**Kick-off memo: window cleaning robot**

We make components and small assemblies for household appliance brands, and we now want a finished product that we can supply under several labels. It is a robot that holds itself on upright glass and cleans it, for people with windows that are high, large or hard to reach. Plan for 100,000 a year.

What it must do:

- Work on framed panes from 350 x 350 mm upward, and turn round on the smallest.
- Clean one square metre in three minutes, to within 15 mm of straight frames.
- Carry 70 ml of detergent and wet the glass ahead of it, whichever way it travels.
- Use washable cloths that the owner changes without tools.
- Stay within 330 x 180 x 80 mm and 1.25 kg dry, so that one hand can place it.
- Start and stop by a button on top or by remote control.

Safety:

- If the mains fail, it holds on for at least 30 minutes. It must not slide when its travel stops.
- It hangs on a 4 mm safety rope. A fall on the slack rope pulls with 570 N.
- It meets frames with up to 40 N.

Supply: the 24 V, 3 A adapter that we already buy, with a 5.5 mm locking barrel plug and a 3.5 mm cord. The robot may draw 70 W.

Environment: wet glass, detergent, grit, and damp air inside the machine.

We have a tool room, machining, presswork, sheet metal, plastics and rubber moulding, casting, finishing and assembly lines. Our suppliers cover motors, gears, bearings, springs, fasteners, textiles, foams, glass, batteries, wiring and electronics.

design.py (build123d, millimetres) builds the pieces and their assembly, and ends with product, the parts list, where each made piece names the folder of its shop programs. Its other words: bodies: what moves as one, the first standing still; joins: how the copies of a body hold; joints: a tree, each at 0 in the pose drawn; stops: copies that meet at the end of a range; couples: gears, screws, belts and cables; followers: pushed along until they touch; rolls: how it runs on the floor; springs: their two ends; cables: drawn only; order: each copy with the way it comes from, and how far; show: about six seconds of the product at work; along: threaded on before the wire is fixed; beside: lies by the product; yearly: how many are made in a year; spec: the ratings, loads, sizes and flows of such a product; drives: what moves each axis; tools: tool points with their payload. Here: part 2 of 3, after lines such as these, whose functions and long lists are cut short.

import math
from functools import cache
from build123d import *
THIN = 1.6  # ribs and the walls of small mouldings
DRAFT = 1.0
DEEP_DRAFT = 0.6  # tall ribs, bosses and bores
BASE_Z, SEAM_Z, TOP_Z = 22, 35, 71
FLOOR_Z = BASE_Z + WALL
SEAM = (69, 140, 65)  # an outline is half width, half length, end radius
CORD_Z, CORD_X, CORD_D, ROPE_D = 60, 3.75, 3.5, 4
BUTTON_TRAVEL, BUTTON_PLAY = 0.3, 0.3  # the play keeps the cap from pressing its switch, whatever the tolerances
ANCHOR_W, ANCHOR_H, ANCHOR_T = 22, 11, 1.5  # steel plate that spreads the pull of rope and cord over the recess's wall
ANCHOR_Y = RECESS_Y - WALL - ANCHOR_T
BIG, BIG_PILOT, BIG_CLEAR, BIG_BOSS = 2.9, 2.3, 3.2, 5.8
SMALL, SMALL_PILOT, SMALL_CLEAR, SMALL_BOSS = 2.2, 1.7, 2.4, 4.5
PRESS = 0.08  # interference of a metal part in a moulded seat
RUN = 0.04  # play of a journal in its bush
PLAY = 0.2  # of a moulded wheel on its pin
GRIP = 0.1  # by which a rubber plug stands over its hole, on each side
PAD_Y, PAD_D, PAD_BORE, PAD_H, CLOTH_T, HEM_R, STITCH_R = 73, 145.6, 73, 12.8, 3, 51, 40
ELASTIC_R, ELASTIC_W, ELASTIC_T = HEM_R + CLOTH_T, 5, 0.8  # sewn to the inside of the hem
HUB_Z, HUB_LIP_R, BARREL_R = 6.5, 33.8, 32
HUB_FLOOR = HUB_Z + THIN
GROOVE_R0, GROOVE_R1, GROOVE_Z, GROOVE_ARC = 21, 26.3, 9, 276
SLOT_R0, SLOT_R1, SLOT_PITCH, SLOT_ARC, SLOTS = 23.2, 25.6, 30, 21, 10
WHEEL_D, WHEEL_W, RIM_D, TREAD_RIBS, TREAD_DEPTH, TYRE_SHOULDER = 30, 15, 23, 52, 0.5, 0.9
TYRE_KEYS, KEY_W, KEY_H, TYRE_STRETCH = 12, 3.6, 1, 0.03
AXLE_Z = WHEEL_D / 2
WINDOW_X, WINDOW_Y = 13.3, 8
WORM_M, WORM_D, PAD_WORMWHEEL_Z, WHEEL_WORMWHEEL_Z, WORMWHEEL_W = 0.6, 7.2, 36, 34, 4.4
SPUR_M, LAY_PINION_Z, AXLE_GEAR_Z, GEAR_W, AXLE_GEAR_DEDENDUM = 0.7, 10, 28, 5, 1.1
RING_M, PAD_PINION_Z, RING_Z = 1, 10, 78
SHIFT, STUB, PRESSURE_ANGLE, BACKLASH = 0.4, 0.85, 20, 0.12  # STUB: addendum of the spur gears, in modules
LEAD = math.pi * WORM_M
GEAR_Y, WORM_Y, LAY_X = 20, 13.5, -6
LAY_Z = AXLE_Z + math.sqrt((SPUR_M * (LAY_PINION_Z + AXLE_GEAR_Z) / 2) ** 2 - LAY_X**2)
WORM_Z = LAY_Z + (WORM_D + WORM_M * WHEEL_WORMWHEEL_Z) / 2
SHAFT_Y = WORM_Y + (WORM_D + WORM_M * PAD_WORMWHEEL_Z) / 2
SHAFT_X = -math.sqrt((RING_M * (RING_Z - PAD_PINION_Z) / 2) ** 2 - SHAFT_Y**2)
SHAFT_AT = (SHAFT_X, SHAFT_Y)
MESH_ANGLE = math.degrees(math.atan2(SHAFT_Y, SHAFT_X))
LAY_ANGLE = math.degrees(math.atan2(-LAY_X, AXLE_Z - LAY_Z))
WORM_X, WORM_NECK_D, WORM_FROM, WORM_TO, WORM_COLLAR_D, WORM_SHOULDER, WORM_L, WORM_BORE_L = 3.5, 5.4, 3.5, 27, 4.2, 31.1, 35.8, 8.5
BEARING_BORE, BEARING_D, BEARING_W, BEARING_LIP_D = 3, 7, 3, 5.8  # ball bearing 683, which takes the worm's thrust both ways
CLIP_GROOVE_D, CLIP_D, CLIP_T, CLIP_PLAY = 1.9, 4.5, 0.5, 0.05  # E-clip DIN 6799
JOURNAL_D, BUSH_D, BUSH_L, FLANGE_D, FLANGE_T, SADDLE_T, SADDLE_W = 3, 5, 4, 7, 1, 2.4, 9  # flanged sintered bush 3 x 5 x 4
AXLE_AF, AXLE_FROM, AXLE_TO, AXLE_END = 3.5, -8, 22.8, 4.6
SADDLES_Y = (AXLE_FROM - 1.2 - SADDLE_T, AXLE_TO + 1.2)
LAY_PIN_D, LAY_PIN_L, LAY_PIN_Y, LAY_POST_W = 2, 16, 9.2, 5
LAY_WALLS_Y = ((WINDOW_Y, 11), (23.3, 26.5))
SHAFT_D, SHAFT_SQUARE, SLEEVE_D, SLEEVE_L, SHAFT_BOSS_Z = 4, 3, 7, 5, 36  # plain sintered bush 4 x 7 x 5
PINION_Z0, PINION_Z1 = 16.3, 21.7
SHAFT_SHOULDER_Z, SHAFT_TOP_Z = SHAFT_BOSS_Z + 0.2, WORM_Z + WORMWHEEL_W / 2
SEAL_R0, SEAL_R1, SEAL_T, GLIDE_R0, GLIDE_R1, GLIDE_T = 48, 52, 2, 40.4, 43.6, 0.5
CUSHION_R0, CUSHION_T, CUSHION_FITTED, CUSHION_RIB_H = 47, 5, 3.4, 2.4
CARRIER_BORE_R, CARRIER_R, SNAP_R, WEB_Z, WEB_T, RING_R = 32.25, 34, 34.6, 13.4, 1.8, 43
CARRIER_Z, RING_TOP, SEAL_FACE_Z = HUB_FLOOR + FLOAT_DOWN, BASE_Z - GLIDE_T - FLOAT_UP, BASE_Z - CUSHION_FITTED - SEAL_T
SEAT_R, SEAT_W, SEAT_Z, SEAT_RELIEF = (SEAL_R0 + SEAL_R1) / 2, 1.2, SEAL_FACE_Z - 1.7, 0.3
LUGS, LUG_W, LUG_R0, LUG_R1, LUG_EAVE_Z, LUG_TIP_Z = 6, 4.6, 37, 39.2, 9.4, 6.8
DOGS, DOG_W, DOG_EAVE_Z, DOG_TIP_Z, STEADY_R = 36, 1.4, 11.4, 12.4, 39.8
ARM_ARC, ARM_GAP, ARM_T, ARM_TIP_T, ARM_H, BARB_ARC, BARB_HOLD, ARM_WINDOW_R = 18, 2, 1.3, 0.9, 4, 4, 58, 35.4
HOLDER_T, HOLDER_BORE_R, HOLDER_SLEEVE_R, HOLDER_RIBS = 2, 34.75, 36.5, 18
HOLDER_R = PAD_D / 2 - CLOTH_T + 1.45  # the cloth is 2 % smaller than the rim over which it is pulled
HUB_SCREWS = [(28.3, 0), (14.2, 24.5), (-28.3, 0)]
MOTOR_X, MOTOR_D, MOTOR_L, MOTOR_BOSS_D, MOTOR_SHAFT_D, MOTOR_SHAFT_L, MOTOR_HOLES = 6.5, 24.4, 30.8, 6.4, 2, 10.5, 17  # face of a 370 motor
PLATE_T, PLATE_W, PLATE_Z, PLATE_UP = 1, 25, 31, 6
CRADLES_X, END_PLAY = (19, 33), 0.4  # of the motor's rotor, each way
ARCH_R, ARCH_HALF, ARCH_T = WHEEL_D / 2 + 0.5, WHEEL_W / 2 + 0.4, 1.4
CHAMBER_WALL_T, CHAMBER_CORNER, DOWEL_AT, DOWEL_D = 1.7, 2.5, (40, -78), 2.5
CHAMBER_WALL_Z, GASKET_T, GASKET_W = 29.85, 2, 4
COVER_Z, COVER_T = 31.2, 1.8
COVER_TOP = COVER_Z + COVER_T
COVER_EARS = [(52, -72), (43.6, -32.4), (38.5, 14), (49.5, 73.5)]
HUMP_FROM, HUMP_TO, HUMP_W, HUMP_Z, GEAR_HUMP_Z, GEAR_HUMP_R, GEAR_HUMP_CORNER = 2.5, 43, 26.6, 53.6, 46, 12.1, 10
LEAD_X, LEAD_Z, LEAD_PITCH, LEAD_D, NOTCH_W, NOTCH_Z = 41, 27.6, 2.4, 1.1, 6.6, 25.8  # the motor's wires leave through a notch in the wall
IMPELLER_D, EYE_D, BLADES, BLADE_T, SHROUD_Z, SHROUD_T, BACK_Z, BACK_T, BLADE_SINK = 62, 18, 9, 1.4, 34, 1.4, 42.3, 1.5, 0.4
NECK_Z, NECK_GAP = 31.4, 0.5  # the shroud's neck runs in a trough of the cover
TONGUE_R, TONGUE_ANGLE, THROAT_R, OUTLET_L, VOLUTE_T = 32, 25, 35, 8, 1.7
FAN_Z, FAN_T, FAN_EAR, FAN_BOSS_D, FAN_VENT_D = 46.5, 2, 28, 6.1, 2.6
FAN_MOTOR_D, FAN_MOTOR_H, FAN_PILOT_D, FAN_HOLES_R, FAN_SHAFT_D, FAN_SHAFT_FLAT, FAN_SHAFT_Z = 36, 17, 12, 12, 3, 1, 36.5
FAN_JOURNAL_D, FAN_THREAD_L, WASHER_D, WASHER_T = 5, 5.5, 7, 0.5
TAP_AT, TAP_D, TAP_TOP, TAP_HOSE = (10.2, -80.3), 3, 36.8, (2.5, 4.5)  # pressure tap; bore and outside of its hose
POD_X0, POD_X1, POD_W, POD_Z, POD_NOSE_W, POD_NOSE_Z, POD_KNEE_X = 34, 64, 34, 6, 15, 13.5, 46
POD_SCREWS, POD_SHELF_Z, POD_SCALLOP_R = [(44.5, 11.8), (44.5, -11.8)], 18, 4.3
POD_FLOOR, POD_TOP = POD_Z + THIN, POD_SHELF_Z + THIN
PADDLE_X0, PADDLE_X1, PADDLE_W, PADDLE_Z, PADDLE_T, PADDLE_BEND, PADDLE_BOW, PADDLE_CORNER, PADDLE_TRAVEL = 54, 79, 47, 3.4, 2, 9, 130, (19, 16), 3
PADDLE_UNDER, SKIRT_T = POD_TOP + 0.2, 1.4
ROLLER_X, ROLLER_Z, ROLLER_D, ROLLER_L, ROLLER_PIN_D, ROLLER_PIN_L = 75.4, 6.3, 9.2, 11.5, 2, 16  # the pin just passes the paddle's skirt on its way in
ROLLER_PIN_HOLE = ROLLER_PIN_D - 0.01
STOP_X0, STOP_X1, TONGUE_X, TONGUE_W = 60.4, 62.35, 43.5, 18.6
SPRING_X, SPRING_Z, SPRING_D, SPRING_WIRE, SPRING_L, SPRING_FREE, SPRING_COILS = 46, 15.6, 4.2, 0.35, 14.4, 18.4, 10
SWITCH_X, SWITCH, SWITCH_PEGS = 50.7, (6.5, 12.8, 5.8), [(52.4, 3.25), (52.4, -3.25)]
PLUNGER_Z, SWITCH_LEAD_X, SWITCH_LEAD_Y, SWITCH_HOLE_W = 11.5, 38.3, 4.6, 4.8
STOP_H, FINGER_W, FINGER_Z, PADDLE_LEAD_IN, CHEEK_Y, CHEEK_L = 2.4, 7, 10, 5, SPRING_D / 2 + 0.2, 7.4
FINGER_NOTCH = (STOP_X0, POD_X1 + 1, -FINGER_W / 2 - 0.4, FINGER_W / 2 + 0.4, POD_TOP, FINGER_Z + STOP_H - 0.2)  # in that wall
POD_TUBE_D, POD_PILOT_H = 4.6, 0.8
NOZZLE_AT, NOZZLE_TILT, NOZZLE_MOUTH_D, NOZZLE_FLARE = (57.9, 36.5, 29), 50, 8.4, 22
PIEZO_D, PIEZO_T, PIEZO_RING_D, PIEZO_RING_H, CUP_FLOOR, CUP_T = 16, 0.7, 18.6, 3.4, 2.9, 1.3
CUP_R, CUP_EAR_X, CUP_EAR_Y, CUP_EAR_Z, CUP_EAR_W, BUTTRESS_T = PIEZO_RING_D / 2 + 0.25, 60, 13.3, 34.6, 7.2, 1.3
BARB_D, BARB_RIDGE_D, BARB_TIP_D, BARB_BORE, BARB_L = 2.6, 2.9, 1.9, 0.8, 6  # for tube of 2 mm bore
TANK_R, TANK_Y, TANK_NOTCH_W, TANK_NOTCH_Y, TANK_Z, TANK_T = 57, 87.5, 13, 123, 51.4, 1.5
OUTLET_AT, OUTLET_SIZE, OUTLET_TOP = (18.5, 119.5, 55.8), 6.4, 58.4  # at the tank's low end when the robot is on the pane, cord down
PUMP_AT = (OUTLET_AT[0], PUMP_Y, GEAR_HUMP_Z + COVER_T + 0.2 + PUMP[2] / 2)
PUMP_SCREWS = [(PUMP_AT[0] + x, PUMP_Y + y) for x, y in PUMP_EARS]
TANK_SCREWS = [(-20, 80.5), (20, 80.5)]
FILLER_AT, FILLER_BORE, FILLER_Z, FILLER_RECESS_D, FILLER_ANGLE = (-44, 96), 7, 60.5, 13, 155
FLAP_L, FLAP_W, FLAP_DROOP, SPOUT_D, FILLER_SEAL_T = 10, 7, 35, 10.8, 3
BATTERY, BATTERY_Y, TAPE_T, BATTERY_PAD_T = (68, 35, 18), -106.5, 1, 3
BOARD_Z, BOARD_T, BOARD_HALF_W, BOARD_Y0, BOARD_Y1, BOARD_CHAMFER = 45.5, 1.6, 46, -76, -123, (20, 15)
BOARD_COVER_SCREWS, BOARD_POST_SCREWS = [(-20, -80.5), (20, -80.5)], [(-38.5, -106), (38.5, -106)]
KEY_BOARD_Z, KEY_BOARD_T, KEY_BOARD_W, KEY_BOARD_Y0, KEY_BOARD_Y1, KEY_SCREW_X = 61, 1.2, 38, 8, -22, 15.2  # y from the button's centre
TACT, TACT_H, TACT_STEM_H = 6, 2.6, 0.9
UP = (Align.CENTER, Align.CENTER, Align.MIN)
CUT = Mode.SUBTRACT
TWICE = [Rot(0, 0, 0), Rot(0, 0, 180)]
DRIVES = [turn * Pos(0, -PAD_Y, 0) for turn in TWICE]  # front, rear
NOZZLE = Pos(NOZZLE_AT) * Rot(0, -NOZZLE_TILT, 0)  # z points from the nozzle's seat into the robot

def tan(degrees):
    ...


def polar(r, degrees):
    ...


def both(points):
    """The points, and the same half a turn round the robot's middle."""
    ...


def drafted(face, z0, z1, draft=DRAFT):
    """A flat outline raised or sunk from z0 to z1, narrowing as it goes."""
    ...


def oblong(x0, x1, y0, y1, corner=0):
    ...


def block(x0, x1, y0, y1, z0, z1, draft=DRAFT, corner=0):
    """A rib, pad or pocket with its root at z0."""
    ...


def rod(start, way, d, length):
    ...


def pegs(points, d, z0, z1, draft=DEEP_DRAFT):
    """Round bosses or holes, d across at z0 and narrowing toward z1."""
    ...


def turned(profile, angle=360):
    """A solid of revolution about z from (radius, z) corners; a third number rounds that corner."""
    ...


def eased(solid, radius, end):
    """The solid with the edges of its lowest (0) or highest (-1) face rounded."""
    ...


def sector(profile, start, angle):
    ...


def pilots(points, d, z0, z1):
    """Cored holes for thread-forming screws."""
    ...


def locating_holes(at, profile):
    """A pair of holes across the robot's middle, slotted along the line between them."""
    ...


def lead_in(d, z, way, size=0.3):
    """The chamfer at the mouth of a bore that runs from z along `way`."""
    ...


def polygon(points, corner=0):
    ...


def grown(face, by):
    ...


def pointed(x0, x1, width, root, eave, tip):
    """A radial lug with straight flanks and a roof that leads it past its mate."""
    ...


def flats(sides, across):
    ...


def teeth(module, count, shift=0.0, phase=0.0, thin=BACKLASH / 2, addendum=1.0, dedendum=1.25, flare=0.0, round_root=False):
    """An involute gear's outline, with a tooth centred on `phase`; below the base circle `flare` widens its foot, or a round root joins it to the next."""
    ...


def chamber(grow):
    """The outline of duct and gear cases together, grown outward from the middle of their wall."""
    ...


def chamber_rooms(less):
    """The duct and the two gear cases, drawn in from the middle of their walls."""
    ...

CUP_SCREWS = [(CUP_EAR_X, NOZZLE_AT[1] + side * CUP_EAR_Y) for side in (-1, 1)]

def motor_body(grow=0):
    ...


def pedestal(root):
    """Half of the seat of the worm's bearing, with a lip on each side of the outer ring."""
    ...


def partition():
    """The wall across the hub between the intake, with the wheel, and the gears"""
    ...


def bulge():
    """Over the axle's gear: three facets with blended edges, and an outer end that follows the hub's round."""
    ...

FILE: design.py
def make_hub():
    """The fixed cup in the middle of a pad: it carries the wheel, lets the air in, and is the journal of the pad ring."""
    inner, start = BARREL_R - THIN, -90 - GROOVE_ARC / 2
    rise = (BASE_Z - HUB_FLOOR) * tan(DEEP_DRAFT)
    with BuildPart() as hub:
        face = [(0, HUB_Z), (HUB_LIP_R - 2, HUB_Z), (HUB_LIP_R - 1.7, HUB_Z - 0.3), (HUB_LIP_R, HUB_Z - 0.3, 0.6), (HUB_LIP_R, HUB_FLOOR), (BARREL_R, HUB_FLOOR)]
        barrel = [(BARREL_R - rise, BASE_Z - 0.4), (BARREL_R - rise - 0.4, BASE_Z), (inner, BASE_Z), (inner - rise, HUB_FLOOR, 0.5), (0, HUB_FLOOR)]
        add(turned(face + barrel))
        # Arc groove with the intake slots in its floor
        roof = GROOVE_Z + THIN
        add(sector([(GROOVE_R0 - 1.5, HUB_Z + 1), (GROOVE_R1 + 1.5, HUB_Z + 1), (GROOVE_R1 + 1.4, roof), (GROOVE_R0 - 1.4, roof)], start - 4, GROOVE_ARC + 8))
        slots = [(max(middle - SLOT_ARC / 2, start + 1), min(middle + SLOT_ARC / 2, start + GROOVE_ARC - 1)) for middle in (-90 + (k - (SLOTS - 1) / 2) * SLOT_PITCH for k in range(SLOTS))]
        cap = [(SLOT_R0 - 1.4, roof), (SLOT_R1 + 1.4, roof), (SLOT_R1 + 1.3, roof + 1.4), (SLOT_R0 - 1.3, roof + 1.4)]
        add([sector(cap, a - 3, b - a + 6) for a, b in (slots[0], slots[-1])])  # the two end slots lie under the gears, and are blind
        add([bulge(), partition()])
        # Saddles of the axle's bushes, posts of the lay pin, screw bosses
        add([block(-SADDLE_W / 2, SADDLE_W / 2, y, y + SADDLE_T, HUB_FLOOR, AXLE_Z) for y in SADDLES_Y])
        add([block(LAY_X - LAY_POST_W / 2, LAY_X + LAY_POST_W / 2 - 0.1, y0 + 0.1, y1 - 0.05, HUB_FLOOR, LAY_Z, DEEP_DRAFT) for y0, y1 in LAY_WALLS_Y])
        add(pegs(HUB_SCREWS, BIG_BOSS - 0.2, HUB_FLOOR, BASE_Z))
        add(pilots(HUB_SCREWS, BIG_PILOT, BASE_Z, roof + 0.5), mode=CUT)
        add([rod((0, y - 0.5, AXLE_Z), (0, 1, 0), BUSH_D, SADDLE_T + 1) for y in SADDLES_Y], mode=CUT)
        add(rod((LAY_X, 0, LAY_Z), (0, 1, 0), LAY_PIN_D, 28), mode=CUT)
        add(rod((0, GEAR_Y - GEAR_W / 2 - 0.4, AXLE_Z), (0, 1, 0), SPUR_M * (AXLE_GEAR_Z + 2 * (STUB - SHIFT)) + 0.7, GEAR_W + 0.8), mode=CUT)
        add(pegs([SHAFT_AT], RING_M * (PAD_PINION_Z + 2 * (STUB + SHIFT)) + 1.2, BASE_Z, PINION_Z0 - 0.5, DRAFT), mode=CUT)
        groove = sector([(GROOVE_R0 - 0.2, HUB_Z), (GROOVE_R1 + 0.2, HUB_Z), (GROOVE_R1 - 0.1, GROOVE_Z), (GROOVE_R0 + 0.1, GROOVE_Z)], start, GROOVE_ARC)
        add(groove.fillet(0.8, [edge for edge in groove.edges().filter_by(GeomType.LINE) if edge.center().Y > 0 and HUB_Z + 1 < edge.center().Z < GROOVE_Z - 1]), mode=CUT)
        slot = [(SLOT_R0, GROOVE_Z), (SLOT_R1, GROOVE_Z), (SLOT_R1, roof), (SLOT_R0, roof)]
        add([sector(slot, a, b - a) for a, b in slots], mode=CUT)
        add(block(-WINDOW_X, WINDOW_X, -WINDOW_Y, WINDOW_Y, HUB_Z, HUB_FLOOR, 0, 1), mode=CUT)
        add(rod((0, -WINDOW_Y + 0.2, AXLE_Z), (0, 1, 0), WHEEL_D + 1, 2 * WINDOW_Y - 0.4), mode=CUT)
    return hub.part


ARM_ROOTS = [360 * (k + 0.5) / LUGS - ARM_ARC / 2 for k in range(LUGS)]


def between_lugs(profile, start, arc):
    """A profile swept at each spring arm; the angles count from the arm's root."""
    return [sector(profile, root + start, arc) for root in ARM_ROOTS]


def spring_arm(face):
    """It thins from the inside toward its tip, which so has room to swing in before the hub's barrel."""
    outer = [polar(face, ARM_ARC * t) for t in (0, 0.5, 1)]
    inner = [polar(face - ARM_T + (ARM_T - ARM_TIP_T) * t, ARM_ARC * t) for t in (1, 0.5, 0)]
    edges = [Edge.make_three_point_arc(*outer), Edge.make_line(outer[-1], inner[0]), Edge.make_three_point_arc(*inner), Edge.make_line(inner[-1], outer[0])]
    return drafted(Face(Wire(edges)), CARRIER_Z, CARRIER_Z + ARM_H, 0)


def make_pad_carrier():
    """Turns and floats on the hub's greased barrel; its inner teeth take the drive and its lugs pass it to the cloth holder"""
    web_top = WEB_Z + WEB_T
    sleeve = [(CARRIER_BORE_R + 0.3, CARRIER_Z), (CARRIER_R - 0.1, CARRIER_Z), (CARRIER_R + 0.05, WEB_Z)]
    face = CARRIER_R - 0.1
    barb = [(face, CARRIER_Z), (SNAP_R, CARRIER_Z + 1.2), (SNAP_R, CARRIER_Z + 1.5), (face, CARRIER_Z + 1.5 + (SNAP_R - face) / tan(BARB_HOLD))]
    window = [(BARREL_R, CARRIER_Z), (ARM_WINDOW_R, CARRIER_Z), (ARM_WINDOW_R, web_top), (BARREL_R, web_top)]
    ring = [(RING_R - 0.1, WEB_Z, 1), (RING_R, SEAT_Z), (SEAL_R1 + 0.3, SEAT_Z), (SEAL_R1 + 0.3, SEAL_FACE_Z), (RING_R + 0.1, SEAL_FACE_Z), (RING_R, RING_TOP)]
    bore = [(CARRIER_R + 2, RING_TOP), (CARRIER_R + 2, web_top), (CARRIER_BORE_R - 0.08, web_top), (CARRIER_BORE_R, CARRIER_Z + 0.3)]
    with BuildPart() as carrier:
        add(turned(sleeve + ring + bore))
        add(drafted(teeth(RING_M, RING_Z, SHIFT, MESH_ANGLE, -BACKLASH, 1.2, 0.8), web_top, RING_TOP, 0), mode=CUT)
        lug = pointed(LUG_R0, LUG_R1, LUG_W, WEB_Z, LUG_EAVE_Z, LUG_TIP_Z)
        add([Rot(0, 0, 360 * k / LUGS) * lug for k in range(LUGS)])
        add(between_lugs(window, 0, ARM_ARC + ARM_GAP), mode=CUT)
        add([Rot(0, 0, root) * spring_arm(face) for root in ARM_ROOTS] + between_lugs(barb, ARM_ARC - BARB_ARC, BARB_ARC))
    return carrier.part


def make_cloth_holder():
    r, top, plate, bead_r = HOLDER_R, PAD_H - CLOTH_T, CLOTH_T + HOLDER_T, CARRIER_R + 0.1
    rim = [(HOLDER_BORE_R + 0.15, CLOTH_T), (r, CLOTH_T, 1.5), (r - 0.08, top, 1.4), (r - 1.8, top), (r - 1.9, plate, 0.5)]
    foot, clear = SEAT_W / 2 + (SEAT_Z - plate) * tan(DRAFT), WEB_Z - SEAT_RELIEF
    seat = [(SEAT_R + foot, plate, 0.5), (SEAT_R + SEAT_W / 2, SEAT_Z), (SEAT_R - SEAT_W / 2, SEAT_Z), (SEAT_R - foot, plate, 0.5)]
    steady = [(STEADY_R + 1.4, plate), (STEADY_R + 1.3, clear), (STEADY_R + 0.1, clear), (STEADY_R, plate)]  # bears on the carrier when the rim is knocked
    sleeve = [(HOLDER_SLEEVE_R + 0.1, plate), (HOLDER_SLEEVE_R, clear), (HOLDER_BORE_R + 0.3, clear), (HOLDER_BORE_R + 0.05, WEB_Z - 1.2)]
    bead = [(bead_r, CARRIER_Z + 2.3), (bead_r, CARRIER_Z + 1.9), (HOLDER_BORE_R, CARRIER_Z + 1.9 - (HOLDER_BORE_R - bead_r) / tan(BARB_HOLD))]
    with BuildPart() as holder:
        add(turned(rim + seat + steady + sleeve + bead))
        rib = block(STEADY_R + 0.5, r - 1.2, -0.6, 0.6, plate, top - ELASTIC_T, DEEP_DRAFT)
        ridge = block(HOLDER_SLEEVE_R + 6, r - 3, -0.8, 0.8, CLOTH_T, CLOTH_T - 0.6, 10)  # bites into the cloth and takes it round
        add([Rot(0, 0, 360 * (k + 0.5) / HOLDER_RIBS) * part for k in range(HOLDER_RIBS) for part in (rib, ridge)])
        dog = pointed(HOLDER_SLEEVE_R - 0.5, STEADY_R + 0.6, DOG_W, plate, DOG_EAVE_Z, DOG_TIP_Z)
        add([Rot(0, 0, 360 * (k + 0.5) / DOGS) * dog for k in range(DOGS)])
    return holder.part


def make_cloth():
    """Microfibre ring. Its inner edge is bound with a line of stitches; the elastic sewn to its hem gathers that behind the holder's rim and draws the face taut."""
    r, t = PAD_D / 2, CLOTH_T
    with BuildPart() as cloth:
        stitches = [(STITCH_R - 2, 0), (STITCH_R, 0.3), (STITCH_R + 2, 0)]
        outside = [(PAD_BORE / 2, 0), *stitches, (r, 0, t + 1.5), (r, PAD_H, t + 1.5), (HEM_R, PAD_H)]
        add(turned(outside + [(HEM_R, PAD_H - t, t - 0.2), (r - t, PAD_H - t, 1.5), (r - t, t, 1.5), (PAD_BORE / 2, t, t - 0.2)]))
    return cloth.part


def flat_ring(r0, r1, thickness):
    with BuildPart() as ring:
        with BuildSketch():
            Circle(r1)
            Circle(r0, mode=CUT)
        extrude(amount=thickness)
    return ring.part


def make_pad_cushion():
    """Spring and seal of the floating pad: semi-closed-cell EPDM sealing sponge that pushes with 3 to 4 kPa, about 5 N in all, from 15 to 50 % of squeeze. Drawn at its free thickness"""
    return flat_ring(CUSHION_R0, SEAL_R1, CUSHION_T)


def make_felt_seal():
    """Dense wool felt (0.34 g/cm3), saturated with microcrystalline wax so that no air passes through it. Its back, which is glued to the cushion, has a barrier film. Listed as felt"""
    return flat_ring(SEAL_R0, SEAL_R1, SEAL_T)  # the cushion's rubbing face, which bears only its 5 N


def make_glide_ring():
    return flat_ring(GLIDE_R0, GLIDE_R1, GLIDE_T)  # the pad runs on it at the top of its float


# ---- Gearing
def make_worm():
    """One start, right hand, module 0.6; z runs from the motor to the ball bearing, whose inner ring sits between the collar and an E-clip."""
    tip, root, neck, journal = WORM_D / 2 + WORM_M, WORM_D / 2 - 1.25 * WORM_M, WORM_NECK_D / 2, BEARING_BORE / 2
    collar, clip = WORM_COLLAR_D / 2, WORM_SHOULDER + BEARING_W
    bore = [(0, WORM_BORE_L + 1.1), (0.95, WORM_BORE_L + 0.53), (0.95, WORM_BORE_L), (MOTOR_SHAFT_D / 2, WORM_BORE_L), (MOTOR_SHAFT_D / 2, 0.3), (MOTOR_SHAFT_D / 2 + 0.3, 0)]
    outside = [(neck, 0), (neck, WORM_FROM), (tip, WORM_FROM), (tip, WORM_TO), (collar, WORM_TO), (collar, WORM_SHOULDER), (journal, WORM_SHOULDER), (journal, clip)]
    outside += [(CLIP_GROOVE_D / 2, clip), (CLIP_GROOVE_D / 2, clip + CLIP_T + CLIP_PLAY), (journal, clip + CLIP_T + CLIP_PLAY), (journal, WORM_L - 0.3), (journal - 0.3, WORM_L), (0, WORM_L)]
    gap = lambda r: LEAD / 4 + (r - WORM_D / 2) * tan(PRESSURE_ANGLE)
    section = Face(Wire.make_polygon([(r, 0, side * gap(r)) for r, side in ((root, -1), (tip + 0.1, -1), (tip + 0.1, 1), (root, 1))]))
    groove = Solid.sweep(section, Wire([Edge.make_helix(LEAD, LEAD, WORM_D / 2)]), is_frenet=True)
    with BuildPart() as worm:
        add(turned(bore + outside))
        for k in range(-4, 10):
            add(Pos(0, 0, WORM_X - LAY_X + k * LEAD) * groove, mode=CUT)
    return worm.part


def coring(r0, r1, width):
    """The hollows on both sides of a moulded wheel's web."""
    return [turned([(r0, side * width / 2), (r1, side * width / 2), (r1 - 0.1, side * 0.9), (r0 + 0.1, side * 0.9)]) for side in (-1, 1)]


def worm_teeth(count, phase=0.0):
    """Right-hand helical teeth, at the worm's lead angle of 4.8 degrees."""
    twist = math.degrees(WORMWHEEL_W * WORM_M / WORM_D / (WORM_M * count / 2))
    face = teeth(WORM_M, count, phase=phase - twist / 2, thin=BACKLASH, flare=0.1).moved(Pos(0, 0, -WORMWHEEL_W / 2))
    return Solid.extrude_linear_with_rotation(face, (0, 0, -WORMWHEEL_W / 2), (0, 0, WORMWHEEL_W), twist)


def make_lay_gear():
    """Worm wheel and pinion in one, between the worm and the wheel's axle."""
    half, end = WORMWHEEL_W / 2, GEAR_Y + GEAR_W / 2 + 0.5 - WORM_Y
    with BuildPart() as gear:
        add(worm_teeth(WHEEL_WORMWHEEL_Z))
        add(turned([(2.8, -half), (7.8, -half), (7.7, 0.2), (2.9, 0.2)]), mode=CUT)
        add(drafted(teeth(SPUR_M, LAY_PINION_Z, SHIFT, LAY_ANGLE, addendum=STUB, round_root=True), half, end, 0))
        add([rod((0, 0, -half), (0, 0, 1), LAY_PIN_D + PLAY, end + half), lead_in(LAY_PIN_D + PLAY, -half, 1), lead_in(LAY_PIN_D + PLAY, end, -1)], mode=CUT)
    return gear.part


def make_axle_gear():
    with BuildPart() as gear:
        add(drafted(teeth(SPUR_M, AXLE_GEAR_Z, -SHIFT, LAY_ANGLE + 180 + 180 / AXLE_GEAR_Z, addendum=STUB, dedendum=AXLE_GEAR_DEDENDUM, round_root=True), -GEAR_W / 2, GEAR_W / 2, 0))
        add(coring(3.7, 6.7, GEAR_W), mode=CUT)
        add([drafted(flats(6, AXLE_AF - PRESS), -GEAR_W / 2, GEAR_W / 2, 0), lead_in(AXLE_AF + 0.1, -GEAR_W / 2, 1)], mode=CUT)
    return gear.part


def make_pad_worm_wheel():
    offset = (LAY_X - SHAFT_X + LEAD / 4) % LEAD  # from its axis to the worm's nearest groove
    phase = -90 + math.degrees(offset / (WORM_M * PAD_WORMWHEEL_Z / 2))
    half, foot = WORMWHEEL_W / 2, SHAFT_SHOULDER_Z - WORM_Z
    with BuildPart() as gear:
        add(worm_teeth(PAD_WORMWHEEL_Z, phase))
        add(coring(3.7, 8.3, WORMWHEEL_W), mode=CUT)
        add(pegs([(0, 0)], 7.4, -half, foot, DRAFT))
        add(drafted(flats(4, SHAFT_SQUARE - PRESS), foot, half, 0), mode=CUT)
    return gear.part


def make_pad_pinion():
    with BuildPart() as pinion:
        add(drafted(teeth(RING_M, PAD_PINION_Z, SHIFT, MESH_ANGLE, addendum=STUB, round_root=True), 0, PINION_Z1 - PINION_Z0, 0))
        add(drafted(flats(4, SHAFT_SQUARE - PRESS), 0, PINION_Z1 - PINION_Z0, 0), mode=CUT)
    return pinion.part


def chamfered_rod(d, z0, z1, size=0.3):
    return turned([(0, z0), (d / 2 - size, z0), (d / 2, z0 + size), (d / 2, z1 - size), (d / 2 - size, z1), (0, z1)])


def make_pad_shaft():
    """A round journal with a square at each end; z = 0 is its lower end."""
    length = SHAFT_TOP_Z - PINION_Z0
    with BuildPart() as shaft:
        add(chamfered_rod(SHAFT_D - RUN, 0, length, 0.6))
        for z0, z1 in ((0, PINION_Z1 - PINION_Z0), (SHAFT_SHOULDER_Z - PINION_Z0, length)):
            add(rod((0, 0, z0), (0, 0, 1), 2 * SHAFT_D, z1 - z0) - drafted(flats(4, SHAFT_SQUARE), z0, z1, 0), mode=CUT)
    return shaft.part


def make_axle():
    """A hexagon, which drives the wheel, between two journals."""
    with BuildPart() as axle:
        add(chamfered_rod(JOURNAL_D - RUN, AXLE_FROM - AXLE_END, AXLE_TO + AXLE_END))
        add(drafted(flats(6, AXLE_AF), AXLE_FROM, AXLE_TO, 0))
    return axle.part


def tyre_keys(grow=0):
    """Each key runs from the middle to one face, by turns. The tyre is stretched over them, and their square ends then hold it both ways along the axle"""
    key = block(RIM_D / 2 - 1, RIM_D / 2 + KEY_H, -KEY_W / 2 - grow, KEY_W / 2 + grow, 0, WHEEL_W / 2, 0 if grow else DEEP_DRAFT)
    return [Rot(0, 0, 360 * k / TYRE_KEYS) * (key.mirror(Plane.XY) if k % 2 else key) for k in range(TYRE_KEYS)]


def make_wheel_rim():
    r, half = RIM_D / 2, WHEEL_W / 2
    with BuildPart() as rim:
        side = [(0, half + 0.3), (3.6, half + 0.3), (3.7, 0.9), (r - 1.7, 0.9), (r - 1.6, half), (r - 0.4, half), (r - 0.02, half - 0.4)]
        add(turned([*side, (r + 0.06, 0), *[(x, -z) for x, z in reversed(side)]]))
        add(tyre_keys())
        add([drafted(flats(6, AXLE_AF - PRESS), -half - 1, half + 1, 0), lead_in(AXLE_AF + 0.1, half + 0.3, -1)], mode=CUT)
    return rim.part


def make_tyre():
    """Two staggered rows of ribs, with round shoulders."""
    r, step = WHEEL_D / 2, 360 / TREAD_RIBS
    rib = ((r - TREAD_DEPTH, -0.4), (r, -0.33), (r, 0.33), (r - TREAD_DEPTH, 0.4))
    with BuildPart() as tyre:
        for side in (-1, 1):
            row = polygon([polar(radius, (k + at + (side > 0) / 2) * step) for k in range(TREAD_RIBS) for radius, at in rib])
            add(drafted(row, 0, side * WHEEL_W / 2, 0))
        bore, half = RIM_D / 2 * (1 - TYRE_STRETCH), WHEEL_W / 2
        add(turned([(bore, -half), (r + 0.1, -half, TYRE_SHOULDER), (r + 0.1, half, TYRE_SHOULDER), (bore, half)]), mode=Mode.INTERSECT)
        add(tyre_keys(0.02), mode=CUT)
    return tyre.part


def make_motor_plate():
    """Screwed to the motor's face; its lower edge stands on the base and takes the motor's torque."""
    with BuildPart() as plate:
        with BuildSketch():
            add(oblong(-PLATE_W / 2, PLATE_W / 2, PLATE_Z - WORM_Z, PLATE_UP, 1.5))
            Circle(MOTOR_BOSS_D / 2 + 0.05, mode=CUT)
            with GridLocations(MOTOR_HOLES, 1, 2, 1):
                Circle(BIG_CLEAR / 2, mode=CUT)
        extrude(amount=PLATE_T)
    return plate.part


# ---- Air chamber and fan
def drive_hump(wall=0):
    """The cover's humps over one motor, worm, worm wheel and wheel arch: the room inside, or grown by a wall."""
    z = COVER_Z + (wall / 2 if wall else -1)
    motor = block(HUMP_FROM - wall, HUMP_TO + wall, WORM_Y - HUMP_W / 2 - wall, WORM_Y + HUMP_W / 2 + wall, z, HUMP_Z + wall, DEEP_DRAFT)
    motor = motor.fillet(9 + wall, motor.edges().filter_by(Axis.X).group_by(Axis.Z)[-1])
    x0 = SHAFT_X - GEAR_HUMP_R
    worm = block(WORM_X - WORM_L - 0.9 - wall, HUMP_FROM + 4, WORM_Y - 6.5 - wall, WORM_Y + 10.5 + wall, z, GEAR_HUMP_Z + wall, DRAFT, 1 + wall)
    wheel = block(x0 - wall, SHAFT_X + GEAR_HUMP_R + wall, WORM_Y - 6.5 - wall, SHAFT_Y + GEAR_HUMP_R + wall, z, GEAR_HUMP_Z + wall, DRAFT, GEAR_HUMP_CORNER + wall)
    arch = block(-5.6 - wall, 5.6 + wall, -ARCH_HALF - ARCH_T - 0.3 - wall, WORM_Y - 4, z, AXLE_Z + ARCH_R + ARCH_T + 0.4 + wall, DRAFT, 0.5 + wall)
    return [motor, worm, wheel, arch]

FAN_SCREWS = both([(FAN_EAR, FAN_EAR), (FAN_EAR, -FAN_EAR)])
FAN_MOTOR_SCREWS, FAN_VENTS = ([polar(FAN_HOLES_R, first + 120 * k) for k in range(3)] for first in (90, 30))


def make_chamber_cover():
    with BuildPart() as cover:
        add(drafted(chamber(GASKET_W / 2 + 0.5), COVER_Z, COVER_TOP, 0))
        add(pegs(both(COVER_EARS), 8, COVER_Z, COVER_TOP, 0))
        add([place * part for place in DRIVES for part in drive_hump(COVER_T)])
        add([place * part for place in DRIVES for part in drive_hump()], mode=CUT)
        # Ribs that hold the motor down, and the cap over the worm's bearing
        ribs = [block(x, x + THIN, WORM_Y - 6, WORM_Y + 6, HUMP_Z + 0.2, WORM_Z + 7) & drive_hump(COVER_T / 2)[0] for x in (11, CRADLES_X[1])]
        holds = [rib - motor_body() for rib in ribs] + [pedestal(GEAR_HUMP_Z)]
        holds.append(Pos(*SHAFT_AT, SHAFT_TOP_Z + 0.5) * flat_ring(2.3, 3.6, GEAR_HUMP_Z - SHAFT_TOP_Z - 0.5))  # keeps the worm wheel on its square
        add([place * part for place in DRIVES for part in holds])
        add(pegs(PUMP_SCREWS, SMALL_BOSS + 0.3, GEAR_HUMP_Z + COVER_T, PUMP_AT[2]))
        add(pilots(PUMP_SCREWS, SMALL_PILOT, PUMP_AT[2], GEAR_HUMP_Z + COVER_T), mode=CUT)
        for points, top in ((FAN_SCREWS, FAN_Z), (BOARD_COVER_SCREWS, BOARD_Z), (TANK_SCREWS, TANK_Z)):
            add(pegs(points, FAN_BOSS_D, COVER_TOP, top))
            add(pilots(points, BIG_PILOT, top, top - 9) + pegs(points, 2.8, COVER_Z, top - 10.5), mode=CUT)
        add(Pos(TAP_AT) * barb(COVER_TOP, TAP_TOP - COVER_TOP, TAP_D - BARB_D))
        add([Pos(at) * turned([(0, COVER_Z), (DOWEL_D / 2, COVER_Z), (DOWEL_D / 2 - 0.04, COVER_Z - 3.4), (DOWEL_D / 2 - 0.5, COVER_Z - 4), (0, COVER_Z - 4)]) for at in both([DOWEL_AT])])
        add(pegs([TAP_AT], 1.2, COVER_Z, TAP_TOP, 0) + pegs(both(COVER_EARS), BIG_CLEAR, COVER_Z, COVER_TOP, 0), mode=CUT)
        # The fan's eye: a trough that laps the shroud's neck on three sides, so that little air leaks back
        inner, outer, floor = EYE_D / 2 - NECK_GAP, EYE_D / 2 + SHROUD_T + NECK_GAP, NECK_Z - NECK_GAP
        add(pegs([(0, 0)], 2 * (outer + 1.5), COVER_Z, floor - 1.4, DRAFT))
        add(turned([(inner - 0.3, COVER_TOP), (inner, COVER_TOP - 0.3), (inner, floor), (outer, floor), (outer, COVER_TOP - 0.3), (outer + 0.3, COVER_TOP)]), mode=CUT)
        add(pegs([(0, 0)], 2 * (inner - 1.3), floor - 1.4, COVER_TOP), mode=CUT)
    return cover.part


def make_lead_grommet():
    """The motor's lead comes with it threaded on. It drops into a notch of the gear case's wall, and the gasket shuts over it. z runs along the wires."""
    low, top, half, end = NOTCH_Z - LEAD_Z, CHAMBER_WALL_Z - LEAD_Z, CHAMBER_WALL_T / 2, CHAMBER_WALL_T / 2 + 1.3
    with BuildPart() as grommet:
        for more, z0, z1 in ((GRIP, -half, half), (1, half, end), (1, -end, -half)):
            add(block(-NOTCH_W / 2 - more, NOTCH_W / 2 + more, low - more, top, z0, z1, 0))
        add(pegs([(-LEAD_PITCH / 2, 0), (LEAD_PITCH / 2, 0)], LEAD_D, -end, end, 0), mode=CUT)
    return grommet.part


def make_chamber_gasket():
    with BuildPart() as gasket:
        add(drafted(chamber(GASKET_W / 2), 0, GASKET_T, 0))
        add([drafted(room, 0, GASKET_T, 0) for room in chamber_rooms(GASKET_W / 2)], mode=CUT)
    return gasket.part


def scroll(grow=0, less=0):
    """One of the two volutes, from its tongue round to its throat and on to the outlet; `less` shortens both ends."""
    tongue = TONGUE_ANGLE + math.degrees(less / TONGUE_R)
    points = [polar(TONGUE_R + (THROAT_R - TONGUE_R) * t + grow, tongue + (180 - tongue) * t) for t in (0, 0.5, 1)]
    return [Edge.make_three_point_arc(*points), Edge.make_line(points[-1], (points[-1][0], less - OUTLET_L))]


def volute_wall(z, less=0):
    inner, outer = scroll(less, less), scroll(VOLUTE_T - less, less)
    return Wire([*inner, *outer, Edge.make_line(inner[0] @ 0, outer[0] @ 0), Edge.make_line(inner[1] @ 1, outer[1] @ 1)]).moved(Pos(0, 0, z))


def make_fan_housing():
    """A twin volute, located by two sockets on the cover's bosses. The suction behind the impeller draws 0.3 l/s of cooling air through the motor and three vents."""
    top, outside = FAN_Z + FAN_T, scroll(VOLUTE_T)
    half = [*outside, Edge.make_line(outside[1] @ 1, -(outside[0] @ 0))]
    with BuildPart() as housing:
        add(drafted(Face(Wire([*half, *(edge.rotate(Axis.Z, 180) for edge in half)])), FAN_Z, top, 0))
        wall = Solid.make_loft([volute_wall(FAN_Z), volute_wall(COVER_TOP, (FAN_Z - COVER_TOP) * tan(DEEP_DRAFT))], ruled=True)
        add([turn * wall for turn in TWICE])
        ear = block(TONGUE_R - 3, FAN_EAR * math.sqrt(2) + 4.3, -4.3, 4.3, FAN_Z, top, 0, 4)
        add([Rot(0, 0, 45 + 90 * k) * ear for k in range(4)])
        r = FAN_BOSS_D / 2 - (FAN_Z - COVER_TOP) * tan(DEEP_DRAFT) + 0.04
        add([Pos(at) * turned([(0, FAN_Z), (0, FAN_Z - 1.5), (r + 1.3, FAN_Z - 1.5), (r + 1.33, FAN_Z)]) for at in FAN_SCREWS[::2]])
        add(locating_holes(FAN_SCREWS[0], [(0, FAN_Z), (r, FAN_Z), (r + 0.02, FAN_Z - 1.1), (r + 0.35, FAN_Z - 1.5), (0, FAN_Z - 1.5)]), mode=CUT)
        for points, d in ((FAN_SCREWS, BIG_CLEAR), (FAN_MOTOR_SCREWS, 2.7), (FAN_VENTS, FAN_VENT_D), ([(0, 0)], FAN_PILOT_D + 0.06)):
            add(pegs(points, d, FAN_Z, top, 0), mode=CUT)
    return housing.part


def blades(z0, z1, grow=0):
    """Backward-curved blades, for a fan that turns anticlockwise seen from above."""
    r0, r1 = EYE_D / 2 + 1.2 - grow, IMPELLER_D / 2 - 0.9 + grow
    line = Edge.make_three_point_arc(polar(r0, 0), polar((r0 + r1) / 2, -36), polar(r1, -60))
    sides = [[line @ t + (line % t).cross(Vector(0, 0, side * (BLADE_T / 2 + grow))) for t in (0, 0.5, 1)] for side in (-1, 1)]
    face = Face(Wire([*(Edge.make_three_point_arc(*side) for side in sides), *(Edge.make_line(sides[0][k], sides[1][k]) for k in (0, 2))]))
    blade = drafted(face, z0, z1, 0 if grow else DEEP_DRAFT)
    return [Rot(0, 0, 360 * k / BLADES) * blade for k in range(BLADES)]


def d_shaft(d, z0, z1):
    return rod((0, 0, z0), (0, 0, 1), d, z1 - z0) - block(FAN_SHAFT_FLAT + (d - FAN_SHAFT_D) / 2, d, -d, d, z0, z1, 0)


def make_impeller():
    """At 23,000 rpm its rim runs at 75 m/s: 3.1 kPa at the rim and 0.4 more in the volutes, less 0.2 in the ducts, give 3.3 kPa; 28,000 rpm give 5 kPa.
    It is pressed on the shaft's flat, and clamped at 8 MPa between a collar and a washer. Then it is balanced to G6.3 on its own motor, by milling the shroud's edge."""
    top = BACK_Z + BACK_T
    with BuildPart() as impeller:
        add(turned([(0, FAN_SHAFT_Z), (WASHER_D / 2 + 0.2, FAN_SHAFT_Z, 0.2), (WASHER_D / 2 + 0.3, BACK_Z, 1.2), (IMPELLER_D / 2, BACK_Z), (IMPELLER_D / 2, top), (0, top)]))
        add(blades(BACK_Z, SHROUD_Z + SHROUD_T - BLADE_SINK))
        add([d_shaft(FAN_SHAFT_D - 0.02, FAN_SHAFT_Z, top), lead_in(FAN_SHAFT_D, top, -1)], mode=CUT)
    return impeller.part


def make_impeller_shroud():
    r, top, low = EYE_D / 2, SHROUD_Z + SHROUD_T, NECK_Z
    with BuildPart() as shroud:
        add(turned([(r, low), (r + SHROUD_T - 0.05, low), (r + SHROUD_T, SHROUD_Z), (IMPELLER_D / 2, SHROUD_Z), (IMPELLER_D / 2, top), (r + 0.05, top, 0.8)]))
        add(blades(top, top - BLADE_SINK, 0.03), mode=CUT)
    return shroud.part


# ---- Side pods -----------------------------------------------------------------
def pod_body(wall=0):
    """The pod's outer body, or with a wall the room inside it."""
    half, low = POD_W / 2 - wall, POD_Z + wall
    body = block(POD_X0 + wall, POD_X1 - wall, -half, half, BASE_Z, low)
    body = body.fillet(4 - wall, body.edges().filter_by(Axis.X).group_by(Axis.Z)[0])
    slope = (POD_NOSE_Z - POD_Z) / (POD_KNEE_X - POD_X0)
    knee = POD_KNEE_X + wall * 0.25
    ramp = Face(Wire.make_polygon([(knee + 4, -20, low - 4 * slope), (knee - 16, -20, low + 16 * slope), (knee - 16, -20, low - 4 * slope)]))
    x1, y0 = POD_SCREWS[0][0] + POD_SCALLOP_R + wall, POD_NOSE_W / 2 - wall
    scallops = [block(20, x1, side * y0, side * 30, low - 1, POD_SHELF_Z + wall, DRAFT, POD_SCALLOP_R + wall) for side in (-1, 1)]
    return body.cut(Solid.extrude(ramp, (0, 40, 0)), *scallops)


def make_pod():
    with BuildPart() as pod:
        add(pod_body())
        # The raised bead on its underside
        add(block(50.5, 62, -7.2, 7.2, POD_Z, POD_Z - 0.6, 10, 1.5) - block(48, 60.8, -6, 6, POD_Z - 0.6, POD_Z, 10, 0.6))
        add(pod_body(THIN), mode=CUT)
        add(block(PADDLE_X0 - PADDLE_TRAVEL - 0.3, POD_X1 + 1, -POD_W, POD_W, BASE_Z + 1, POD_TOP), mode=CUT)
        # Screw tubes that guide the paddle's tongue, stops, the spring's trough and the switch's pegs
        add([eased(tube, 0.3, -1) for tube in pegs(POD_SCREWS, POD_TUBE_D, POD_TOP, BASE_Z + POD_PILOT_H)])
        add([block(POD_SCREWS[0][0] + POD_SCALLOP_R + 1, STOP_X0 - PADDLE_TRAVEL + 0.15, side * 9, side * 10.5, POD_FLOOR, POD_TOP) for side in (-1, 1)])
        seat = block(SPRING_X - 1.7, STOP_X0 - CHEEK_L - PADDLE_TRAVEL - 0.4, -CHEEK_Y - 1.3, CHEEK_Y + 1.3, POD_FLOOR - 0.5, POD_TOP, DEEP_DRAFT)
        add(seat - block(SPRING_X - 0.05, SPRING_X + 5, -CHEEK_Y, CHEEK_Y, POD_TOP, POD_FLOOR - 0.5, DEEP_DRAFT))
        add(block(SPRING_X - 0.5, SWITCH_X - 0.2, -0.65, 0.65, POD_FLOOR - 0.5, POD_FLOOR + SWITCH[2], DEEP_DRAFT))  # the switch's top carries this floor on
        add(block(*FINGER_NOTCH), mode=CUT)
        add(pegs(SWITCH_PEGS, 1.9, POD_FLOOR, POD_FLOOR + 4.5, 0))
        add(pegs(POD_SCREWS, SMALL_CLEAR + 0.1, BASE_Z + POD_PILOT_H, POD_SHELF_Z), mode=CUT)
    return pod.part


def bowed(profile):
    """An (x, z) profile swept across the paddle along its gentle bow."""
    shift = PADDLE_BOW - PADDLE_X1
    return Pos(-shift, 0, 0) * sector([(x + shift, *rest) for x, *rest in profile], -20, 40)


def paddle_outline():
    """The paddle as seen from the side of the robot, drawn out along x."""
    wide, high = PADDLE_CORNER
    with BuildPart() as outline:
        with BuildSketch(Plane.YZ.offset(PADDLE_X0)):
            with Locations((0, PADDLE_Z + high)):
                with GridLocations(PADDLE_W - 2 * wide, 1, 2, 1):
                    Ellipse(wide, high)
                Rectangle(PADDLE_W - 2 * wide, 2 * high)
                Rectangle(PADDLE_W, high, align=(Align.CENTER, Align.MIN))
        extrude(amount=60)
    return outline.part


def make_paddle():
    top, lean, notch = PADDLE_UNDER + PADDLE_T, 0.3, ROLLER_L / 2 + 0.25
    with BuildPart() as paddle:
        add(bowed([(50, 0), (PADDLE_X1, 0), (PADDLE_X1 - lean, top, PADDLE_BEND), (50, top)]))
        hollow = bowed([(45, -1), (PADDLE_X1 - SKIRT_T, -1), (PADDLE_X1 - SKIRT_T - lean, PADDLE_UNDER, PADDLE_BEND - SKIRT_T), (45, PADDLE_UNDER)])
        ribs = [block(x, 82, side * y0, side * y1, top, z, DEEP_DRAFT) for side in (-1, 1) for x, y0, y1, z in ((71, notch - 0.1, notch + 2, PADDLE_Z + 0.6), (70.5, 12, 13.5, 9))]
        add(hollow.cut(*ribs), mode=CUT)
        add(paddle_outline(), mode=Mode.INTERSECT)
        add(block(70, 82, -notch - 0.1, notch + 0.1, 0, ROLLER_Z + ROLLER_D / 2 + 0.1, DEEP_DRAFT), mode=CUT)
        # Tongue, stop wall, the finger that presses spring and switch, and the cheeks and roof of the spring's trough
        add(block(TONGUE_X, PADDLE_X0, -TONGUE_W / 2, TONGUE_W / 2, PADDLE_UNDER, top, 0))
        add([block(STOP_X0, STOP_X1, -half, half, PADDLE_UNDER, z) for half, z in ((13, PADDLE_UNDER - STOP_H), (FINGER_W / 2, FINGER_Z))])
        add([block(STOP_X0 - CHEEK_L, STOP_X0 + 0.5, side * CHEEK_Y, side * FINGER_W / 2, PADDLE_UNDER, SPRING_Z - 1.5) for side in (-1, 1)])
        add(block(SPRING_X + PADDLE_TRAVEL + 0.5, STOP_X0 + 0.5, -0.6, 0.6, PADDLE_UNDER, SPRING_Z + CHEEK_Y))
        add(rod((ROLLER_X, -ROLLER_PIN_L / 2 - 0.5, ROLLER_Z), (0, 1, 0), ROLLER_PIN_HOLE, ROLLER_PIN_L + 1), mode=CUT)
    return paddle.part


def make_roller():
    r, half, bore = ROLLER_D / 2, ROLLER_L / 2, ROLLER_PIN_D / 2 + 0.1
    with BuildPart() as roller:
        with BuildSketch(Plane.XZ):
            with BuildLine():
                Polyline((r - 0.6, half), (bore + 0.3, half), (bore, half - 0.3), (bore, 0.3 - half), (bore + 0.3, -half), (r - 0.6, -half))
                ThreePointArc((r - 0.6, -half), (r, 0), (r - 0.6, half))
            make_face()
        revolve(axis=Axis.Z)
    return roller.part


def make_paddle_spring():
    return flat_ring(SPRING_D / 2 - SPRING_WIRE, SPRING_D / 2, SPRING_L)


# ---- Spray
def tank_outline():
    centre, half = SEAM[1] - SEAM[2], TANK_NOTCH_W / 2
    with BuildSketch() as outline:
        with Locations((0, centre)):
            Circle(TANK_R)
        add([oblong(-70, 70, 0, TANK_Y), oblong(-half, half, TANK_NOTCH_Y, 140)], mode=CUT)
        fillet(outline.vertices(), 3.5)
    return outline.sketch.face()


def barb(z0, length=BARB_L, larger=0, ridge_d=BARB_RIDGE_D):
    """A hose spigot along z: its tip finds the tube's bore, and its ridge grips it."""
    shank, ridge, tip, end = *((d + larger) / 2 for d in (BARB_D, ridge_d, BARB_TIP_D)), z0 + length
    return turned([(0, z0), (shank, z0), (shank, end - 2.2), (ridge, end - 1.9), (tip, end), (0, end)])


OUTLET = Pos(OUTLET_AT) * Pos(0, -OUTLET_SIZE / 2) * Rot(90, 0, 0)  # z runs along the spigot


def tank_room():
    return drafted(grown(tank_outline(), -TANK_T), TANK_Z, FLOOR_Z + TANK_T, DEEP_DRAFT)


def make_tank():
    with BuildPart() as tank:
        add(drafted(tank_outline(), TANK_Z, FLOOR_Z, DEEP_DRAFT))
        add(tank_room(), mode=CUT)
    return tank.part


def outlet_hood(wall=0):
    """The hood on the lid from which the pump draws, or with a wall the room inside it."""
    (x, y, _), half = OUTLET_AT, OUTLET_SIZE / 2 - wall
    return Pos(x, y) * block(-half, half, -half, half, TANK_Z, OUTLET_TOP - wall)


def make_tank_lid():
    top = TANK_Z + TANK_T
    with BuildPart() as lid:
        add(drafted(tank_outline(), TANK_Z, top, 0))
        add([block(x - 4, x + 4, y - 4, TANK_Y + 5, TANK_Z, top, 0, 3.5) for x, y in TANK_SCREWS])
        add(drafted(grown(tank_outline(), -TANK_T - 0.1), TANK_Z, TANK_Z - 1.2, 0) - drafted(grown(tank_outline(), -TANK_T - 1.2), TANK_Z, TANK_Z - 1.2, 0))
        add([outlet_hood(), OUTLET * barb(-0.5, ridge_d=BARB_D - 0.1)])  # plain, for its slide: suction only draws the tube tighter
        add([outlet_hood(1.3), OUTLET * rod((0, 0, -2), (0, 0, 1), BARB_BORE, BARB_L + 2)], mode=CUT)
        add(block(-4, 4, ANCHOR_Y - 0.5, ANCHOR_Y + 1, top, CORD_Z - ANCHOR_H / 2 - 0.3))  # keeps the anchor plate in its pocket
        add(pegs([FILLER_AT], FILLER_BORE + 0.5, top, TANK_Z - 0.1) + pegs(TANK_SCREWS, BIG_CLEAR, TANK_Z, top, 0), mode=CUT)
    return lid.part


def make_filler_seal():
    """Closed-cell foam, squeezed by a third between the shell's spout and the tank: what is poured runs into the tank, or off the outside."""
    return flat_ring(FILLER_BORE / 2, FILLER_BORE / 2 + FILLER_SEAL_T + 0.1, FILLER_SEAL_T)


def flap_line(z):
    """A line along the plug's flap, z above its underside: level, then drooping after the shoulder."""
    knee = FILLER_RECESS_D / 2 + 1.5 + z * tan(FLAP_DROOP / 2)
    run, drop = polar(FLAP_L, FLAP_DROOP)
    return [(FILLER_BORE / 2 + 1, z), (knee, z), (knee + run, z - drop)]


def make_filler_plug():
    """z = 0 is the floor of its recess. A fingertip gets under its flap and peels it out. A pinhole lets air into the tank."""
    r, head = FILLER_BORE / 2 + 0.15, FILLER_RECESS_D / 2 - 0.5
    with BuildPart() as plug:
        with BuildSketch(Plane.XZ):
            Polygon(*flap_line(0), *flap_line(THIN)[::-1], align=None)
        extrude(amount=FLAP_W / 2, both=True)
        add(turned([(0, THIN), (head, THIN), (head, 0), (r, 0), (r, -4.2), (r - 0.5, -5), (r - 1.5, -5), (r - 1.6, 0), (0, 0)]))
        add(rod((-1, 0, -0.1), (0, 0, 1), 0.6, 2), mode=CUT)
    return plug.part


def make_nozzle_ring():
    r, low = PIEZO_RING_D / 2, 1.2
    with BuildPart() as ring:
        groove = [(6, PIEZO_RING_H), (6, low + PIEZO_T), (PIEZO_D / 2, low + PIEZO_T), (PIEZO_D / 2, low), (NOZZLE_MOUTH_D / 2 + 0.2, low)]
        add(turned([(NOZZLE_MOUTH_D / 2 + 0.2, 0), (r, 0, 0.4), (r, PIEZO_RING_H, 0.4), *groove]))
        add(block(PIEZO_D / 2 - 0.6, r + 1, -1, 1, 0, low + PIEZO_T, 0), mode=CUT)  # way for the leads
    return ring.part


def make_nozzle_cup():
    """Presses the nozzle's ring on its seat and feeds it. Its ears lie level in the robot."""
    r, back = CUP_R, CUP_FLOOR + CUP_T
    with BuildPart() as cup:
        add([NOZZLE.inverse() * block(x - CUP_EAR_W / 2, x + CUP_EAR_W / 2, NOZZLE_AT[1], y + math.copysign(2.6, y - NOZZLE_AT[1]), CUP_EAR_Z, CUP_EAR_Z + THIN, 0, 1.5) for x, y in CUP_SCREWS])
        add(rod((0, 0, -5), (0, 0, 1), 2 * (r + CUP_T), 15), mode=CUT)
        add(turned([(0, CUP_FLOOR), (r, CUP_FLOOR), (r + 0.05, 0.3), (r + CUP_T, 0.3), (r + CUP_T, back), (0, back)]))
        add(barb(back))
        add(rod((0, 0, 0), (0, 0, 1), BARB_BORE, 12), mode=CUT)
        for x, y in CUP_SCREWS:
            at = (NOZZLE.inverse() * Pos(x, y, CUP_EAR_Z + THIN / 2)).position
            add(block(at.X - 1.4, at.X + 1.4, at.Y - SMALL_CLEAR / 2, at.Y + SMALL_CLEAR / 2, -3, 9, 0, 0.5), mode=CUT)
        add(block(r - 0.5, r + 2, -1.1, 1.1, 0, 2, 0), mode=CUT)  # way for the leads
    return cup.part


# ---- Boards
BOARD_OUTLINE = [(BOARD_HALF_W, BOARD_Y0), (BOARD_HALF_W, BOARD_Y1 + BOARD_CHAMFER[1]), (BOARD_HALF_W - BOARD_CHAMFER[0], BOARD_Y1)]
BOARD_OUTLINE += [(-x, y) for x, y in reversed(BOARD_OUTLINE)]
KEY_BOARD_OUTLINE = [(side * KEY_BOARD_W / 2, y) for side, y in ((1, KEY_BOARD_Y0), (1, KEY_BOARD_Y1), (-1, KEY_BOARD_Y1), (-1, KEY_BOARD_Y0))]


def bare_board(outline, holes, d, thickness):
    with BuildPart() as board:
        with BuildSketch():
            Polygon(*reversed(outline), align=None)
            with Locations(*holes):
                Circle(d / 2, mode=CUT)
        extrude(amount=thickness, dir=(0, 0, 1))
    return board.part


def make_main_board():
    return bare_board(BOARD_OUTLINE, BOARD_COVER_SCREWS + BOARD_POST_SCREWS, BIG_CLEAR, BOARD_T)


def make_button_board():
    return bare_board(KEY_BOARD_OUTLINE, [(-KEY_SCREW_X, 0), (KEY_SCREW_X, 0)], SMALL_CLEAR, KEY_BOARD_T)


def battery_foam(thickness):
    with BuildPart() as foam:
        with BuildSketch():
            RectangleRounded(BATTERY[0] - 18, BATTERY[1] - 8, 2)
        extrude(amount=thickness)
    return foam.part


def make_battery_tape():
    return battery_foam(TAPE_T)


def make_battery_pad():
    """Soft foam under the board: it holds the pack down, insulates it, and lets it swell by 1.5 mm."""
    return battery_foam(BATTERY_PAD_T)


# ---- Bought parts --------------------------------------------------------------
def pan_head(d, length, head_d, head_h, tip_d, tip_l):
    with BuildPart() as screw:
        add(turned([(0, -length), (tip_d / 2, -length), (d / 2, tip_l - length), (d / 2, 0), (head_d / 2, 0), (head_d / 2, head_h, head_h * 0.45), (0, head_h)]))
        add([Rot(0, 0, a) * block(-0.45 * d, 0.45 * d, -0.12 * d, 0.12 * d, head_h, head_h * 0.4, 8) for a in (0, 90)], mode=CUT)
    return screw.part


def tapping_screw(d, length):
    return pan_head(d, length, round(1.9 * d, 1), 0.83 * d, 0.2 * d, 0.8 * d)


def make_drive_motor():
    """The face is z = 0 and the shaft points to +z"""
    with BuildPart() as motor:
        add(chamfered_rod(MOTOR_D, -MOTOR_L, 0, 0.6))
        add(rod((0, 0, -MOTOR_L - 1.8), (0, 0, 1), MOTOR_BOSS_D, MOTOR_L + 3.5))
        add([block(x - 0.2, x + 0.2, -1, 1, -MOTOR_L, -MOTOR_L - 4.2, 0) for x in (-MOTOR_HOLES / 2, MOTOR_HOLES / 2)])
        add([rod((0, 0, -MOTOR_L), (0, 0, 1), MOTOR_SHAFT_D + 0.06, MOTOR_L + 2), rod((0, 0, 3 - MOTOR_L), (0, 0, 1), 16.5, MOTOR_L - 8)], mode=CUT)
        add(pegs([(-MOTOR_HOLES / 2, 0), (MOTOR_HOLES / 2, 0)], 3, 0, -4, 0), mode=CUT)
    return motor.part


def make_drive_rotor():
    with BuildPart() as rotor:
        add(chamfered_rod(MOTOR_SHAFT_D + 0.04, END_PLAY - MOTOR_L, MOTOR_SHAFT_L, 0.2))  # over its knurl
        add(rod((0, 0, 3 + END_PLAY - MOTOR_L), (0, 0, 1), 15.7, MOTOR_L - 8 - 2 * END_PLAY))
    return rotor.part


def make_fan_motor():
    """The face is z = 0 and the shaft points to -z"""
    with BuildPart() as motor:
        add([chamfered_rod(FAN_MOTOR_D, 0, FAN_MOTOR_H, 0.8), chamfered_rod(FAN_PILOT_D, -FAN_T, 2)])
        add([rod((0, 0, -FAN_T), (0, 0, 1), FAN_JOURNAL_D + 0.04, FAN_MOTOR_H), rod((0, 0, 2), (0, 0, 1), 18, 10), *pegs(FAN_MOTOR_SCREWS, 2.5, 0, 4.5, 0)], mode=CUT)
        add(pegs(FAN_VENTS, 4.5, 0, FAN_MOTOR_H, 0), mode=CUT)  # the ways of the cooling air past driver and windings
    return motor.part


def make_fan_rotor():
    face, flat_top = FAN_Z + FAN_T, BACK_Z + BACK_T
    with BuildPart() as rotor:
        add(d_shaft(FAN_SHAFT_D, FAN_SHAFT_Z - FAN_THREAD_L - face, flat_top - face))
        add(rod((0, 0, flat_top - face), (0, 0, 1), FAN_JOURNAL_D, face - flat_top + FAN_MOTOR_H - FAN_T - 0.1))
        add([rod((0, 0, 2.1), (0, 0, 1), 17.2, 9.8), rod((0, 0, flat_top - face), (0, 0, 1), WASHER_D + 0.4, 1.2)])
    return rotor.part


def make_flanged_bush():
    r = JOURNAL_D / 2
    return turned([(r, 0), (FLANGE_D / 2, 0), (FLANGE_D / 2, FLANGE_T), (BUSH_D / 2, FLANGE_T), (BUSH_D / 2, BUSH_L), (r, BUSH_L)])


def make_clip():
    """DIN 6799, for a groove of 1.9."""
    return flat_ring(CLIP_GROOVE_D / 2, CLIP_D / 2, CLIP_T) - block(0, CLIP_D, -0.85, 0.85, 0, CLIP_T, 0)


def make_side_switch():
    with BuildPart() as switch:
        add(block(SWITCH_X, SWITCH_X + SWITCH[0], -SWITCH[1] / 2, SWITCH[1] / 2, POD_FLOOR, POD_FLOOR + SWITCH[2], 0))
        add([block(SWITCH_X - 2.5, SWITCH_X, y - 0.4, y + 0.4, PLUNGER_Z + 0.8, PLUNGER_Z + 1.2, 0) for y in (-SWITCH_LEAD_Y, SWITCH_LEAD_Y)])
        add(pegs(SWITCH_PEGS, 2, POD_FLOOR, POD_FLOOR + SWITCH[2], 0), mode=CUT)
        add(rod((SWITCH_X + 1, 0, PLUNGER_Z), (1, 0, 0), 2.05, 7), mode=CUT)
    return switch.part


def make_side_plunger():
    tip = STOP_X0 + (PADDLE_UNDER - PLUNGER_Z - 1) * tan(DRAFT)
    start = SWITCH_X + 1 + PADDLE_TRAVEL + 0.3
    return rod((start, 0, PLUNGER_Z), (1, 0, 0), 2, tip - start)


def make_tact_switch():
    with BuildPart() as switch:
        Box(TACT, TACT, TACT_H, align=UP)
        add(pegs([(0, 0)], 3.05, TACT_H, 1, 0), mode=CUT)
    return switch.part


def make_tact_stem():
    return rod((0, 0, 1 + BUTTON_TRAVEL), (0, 0, 1), 3, TACT_H + TACT_STEM_H - 1 - BUTTON_TRAVEL)
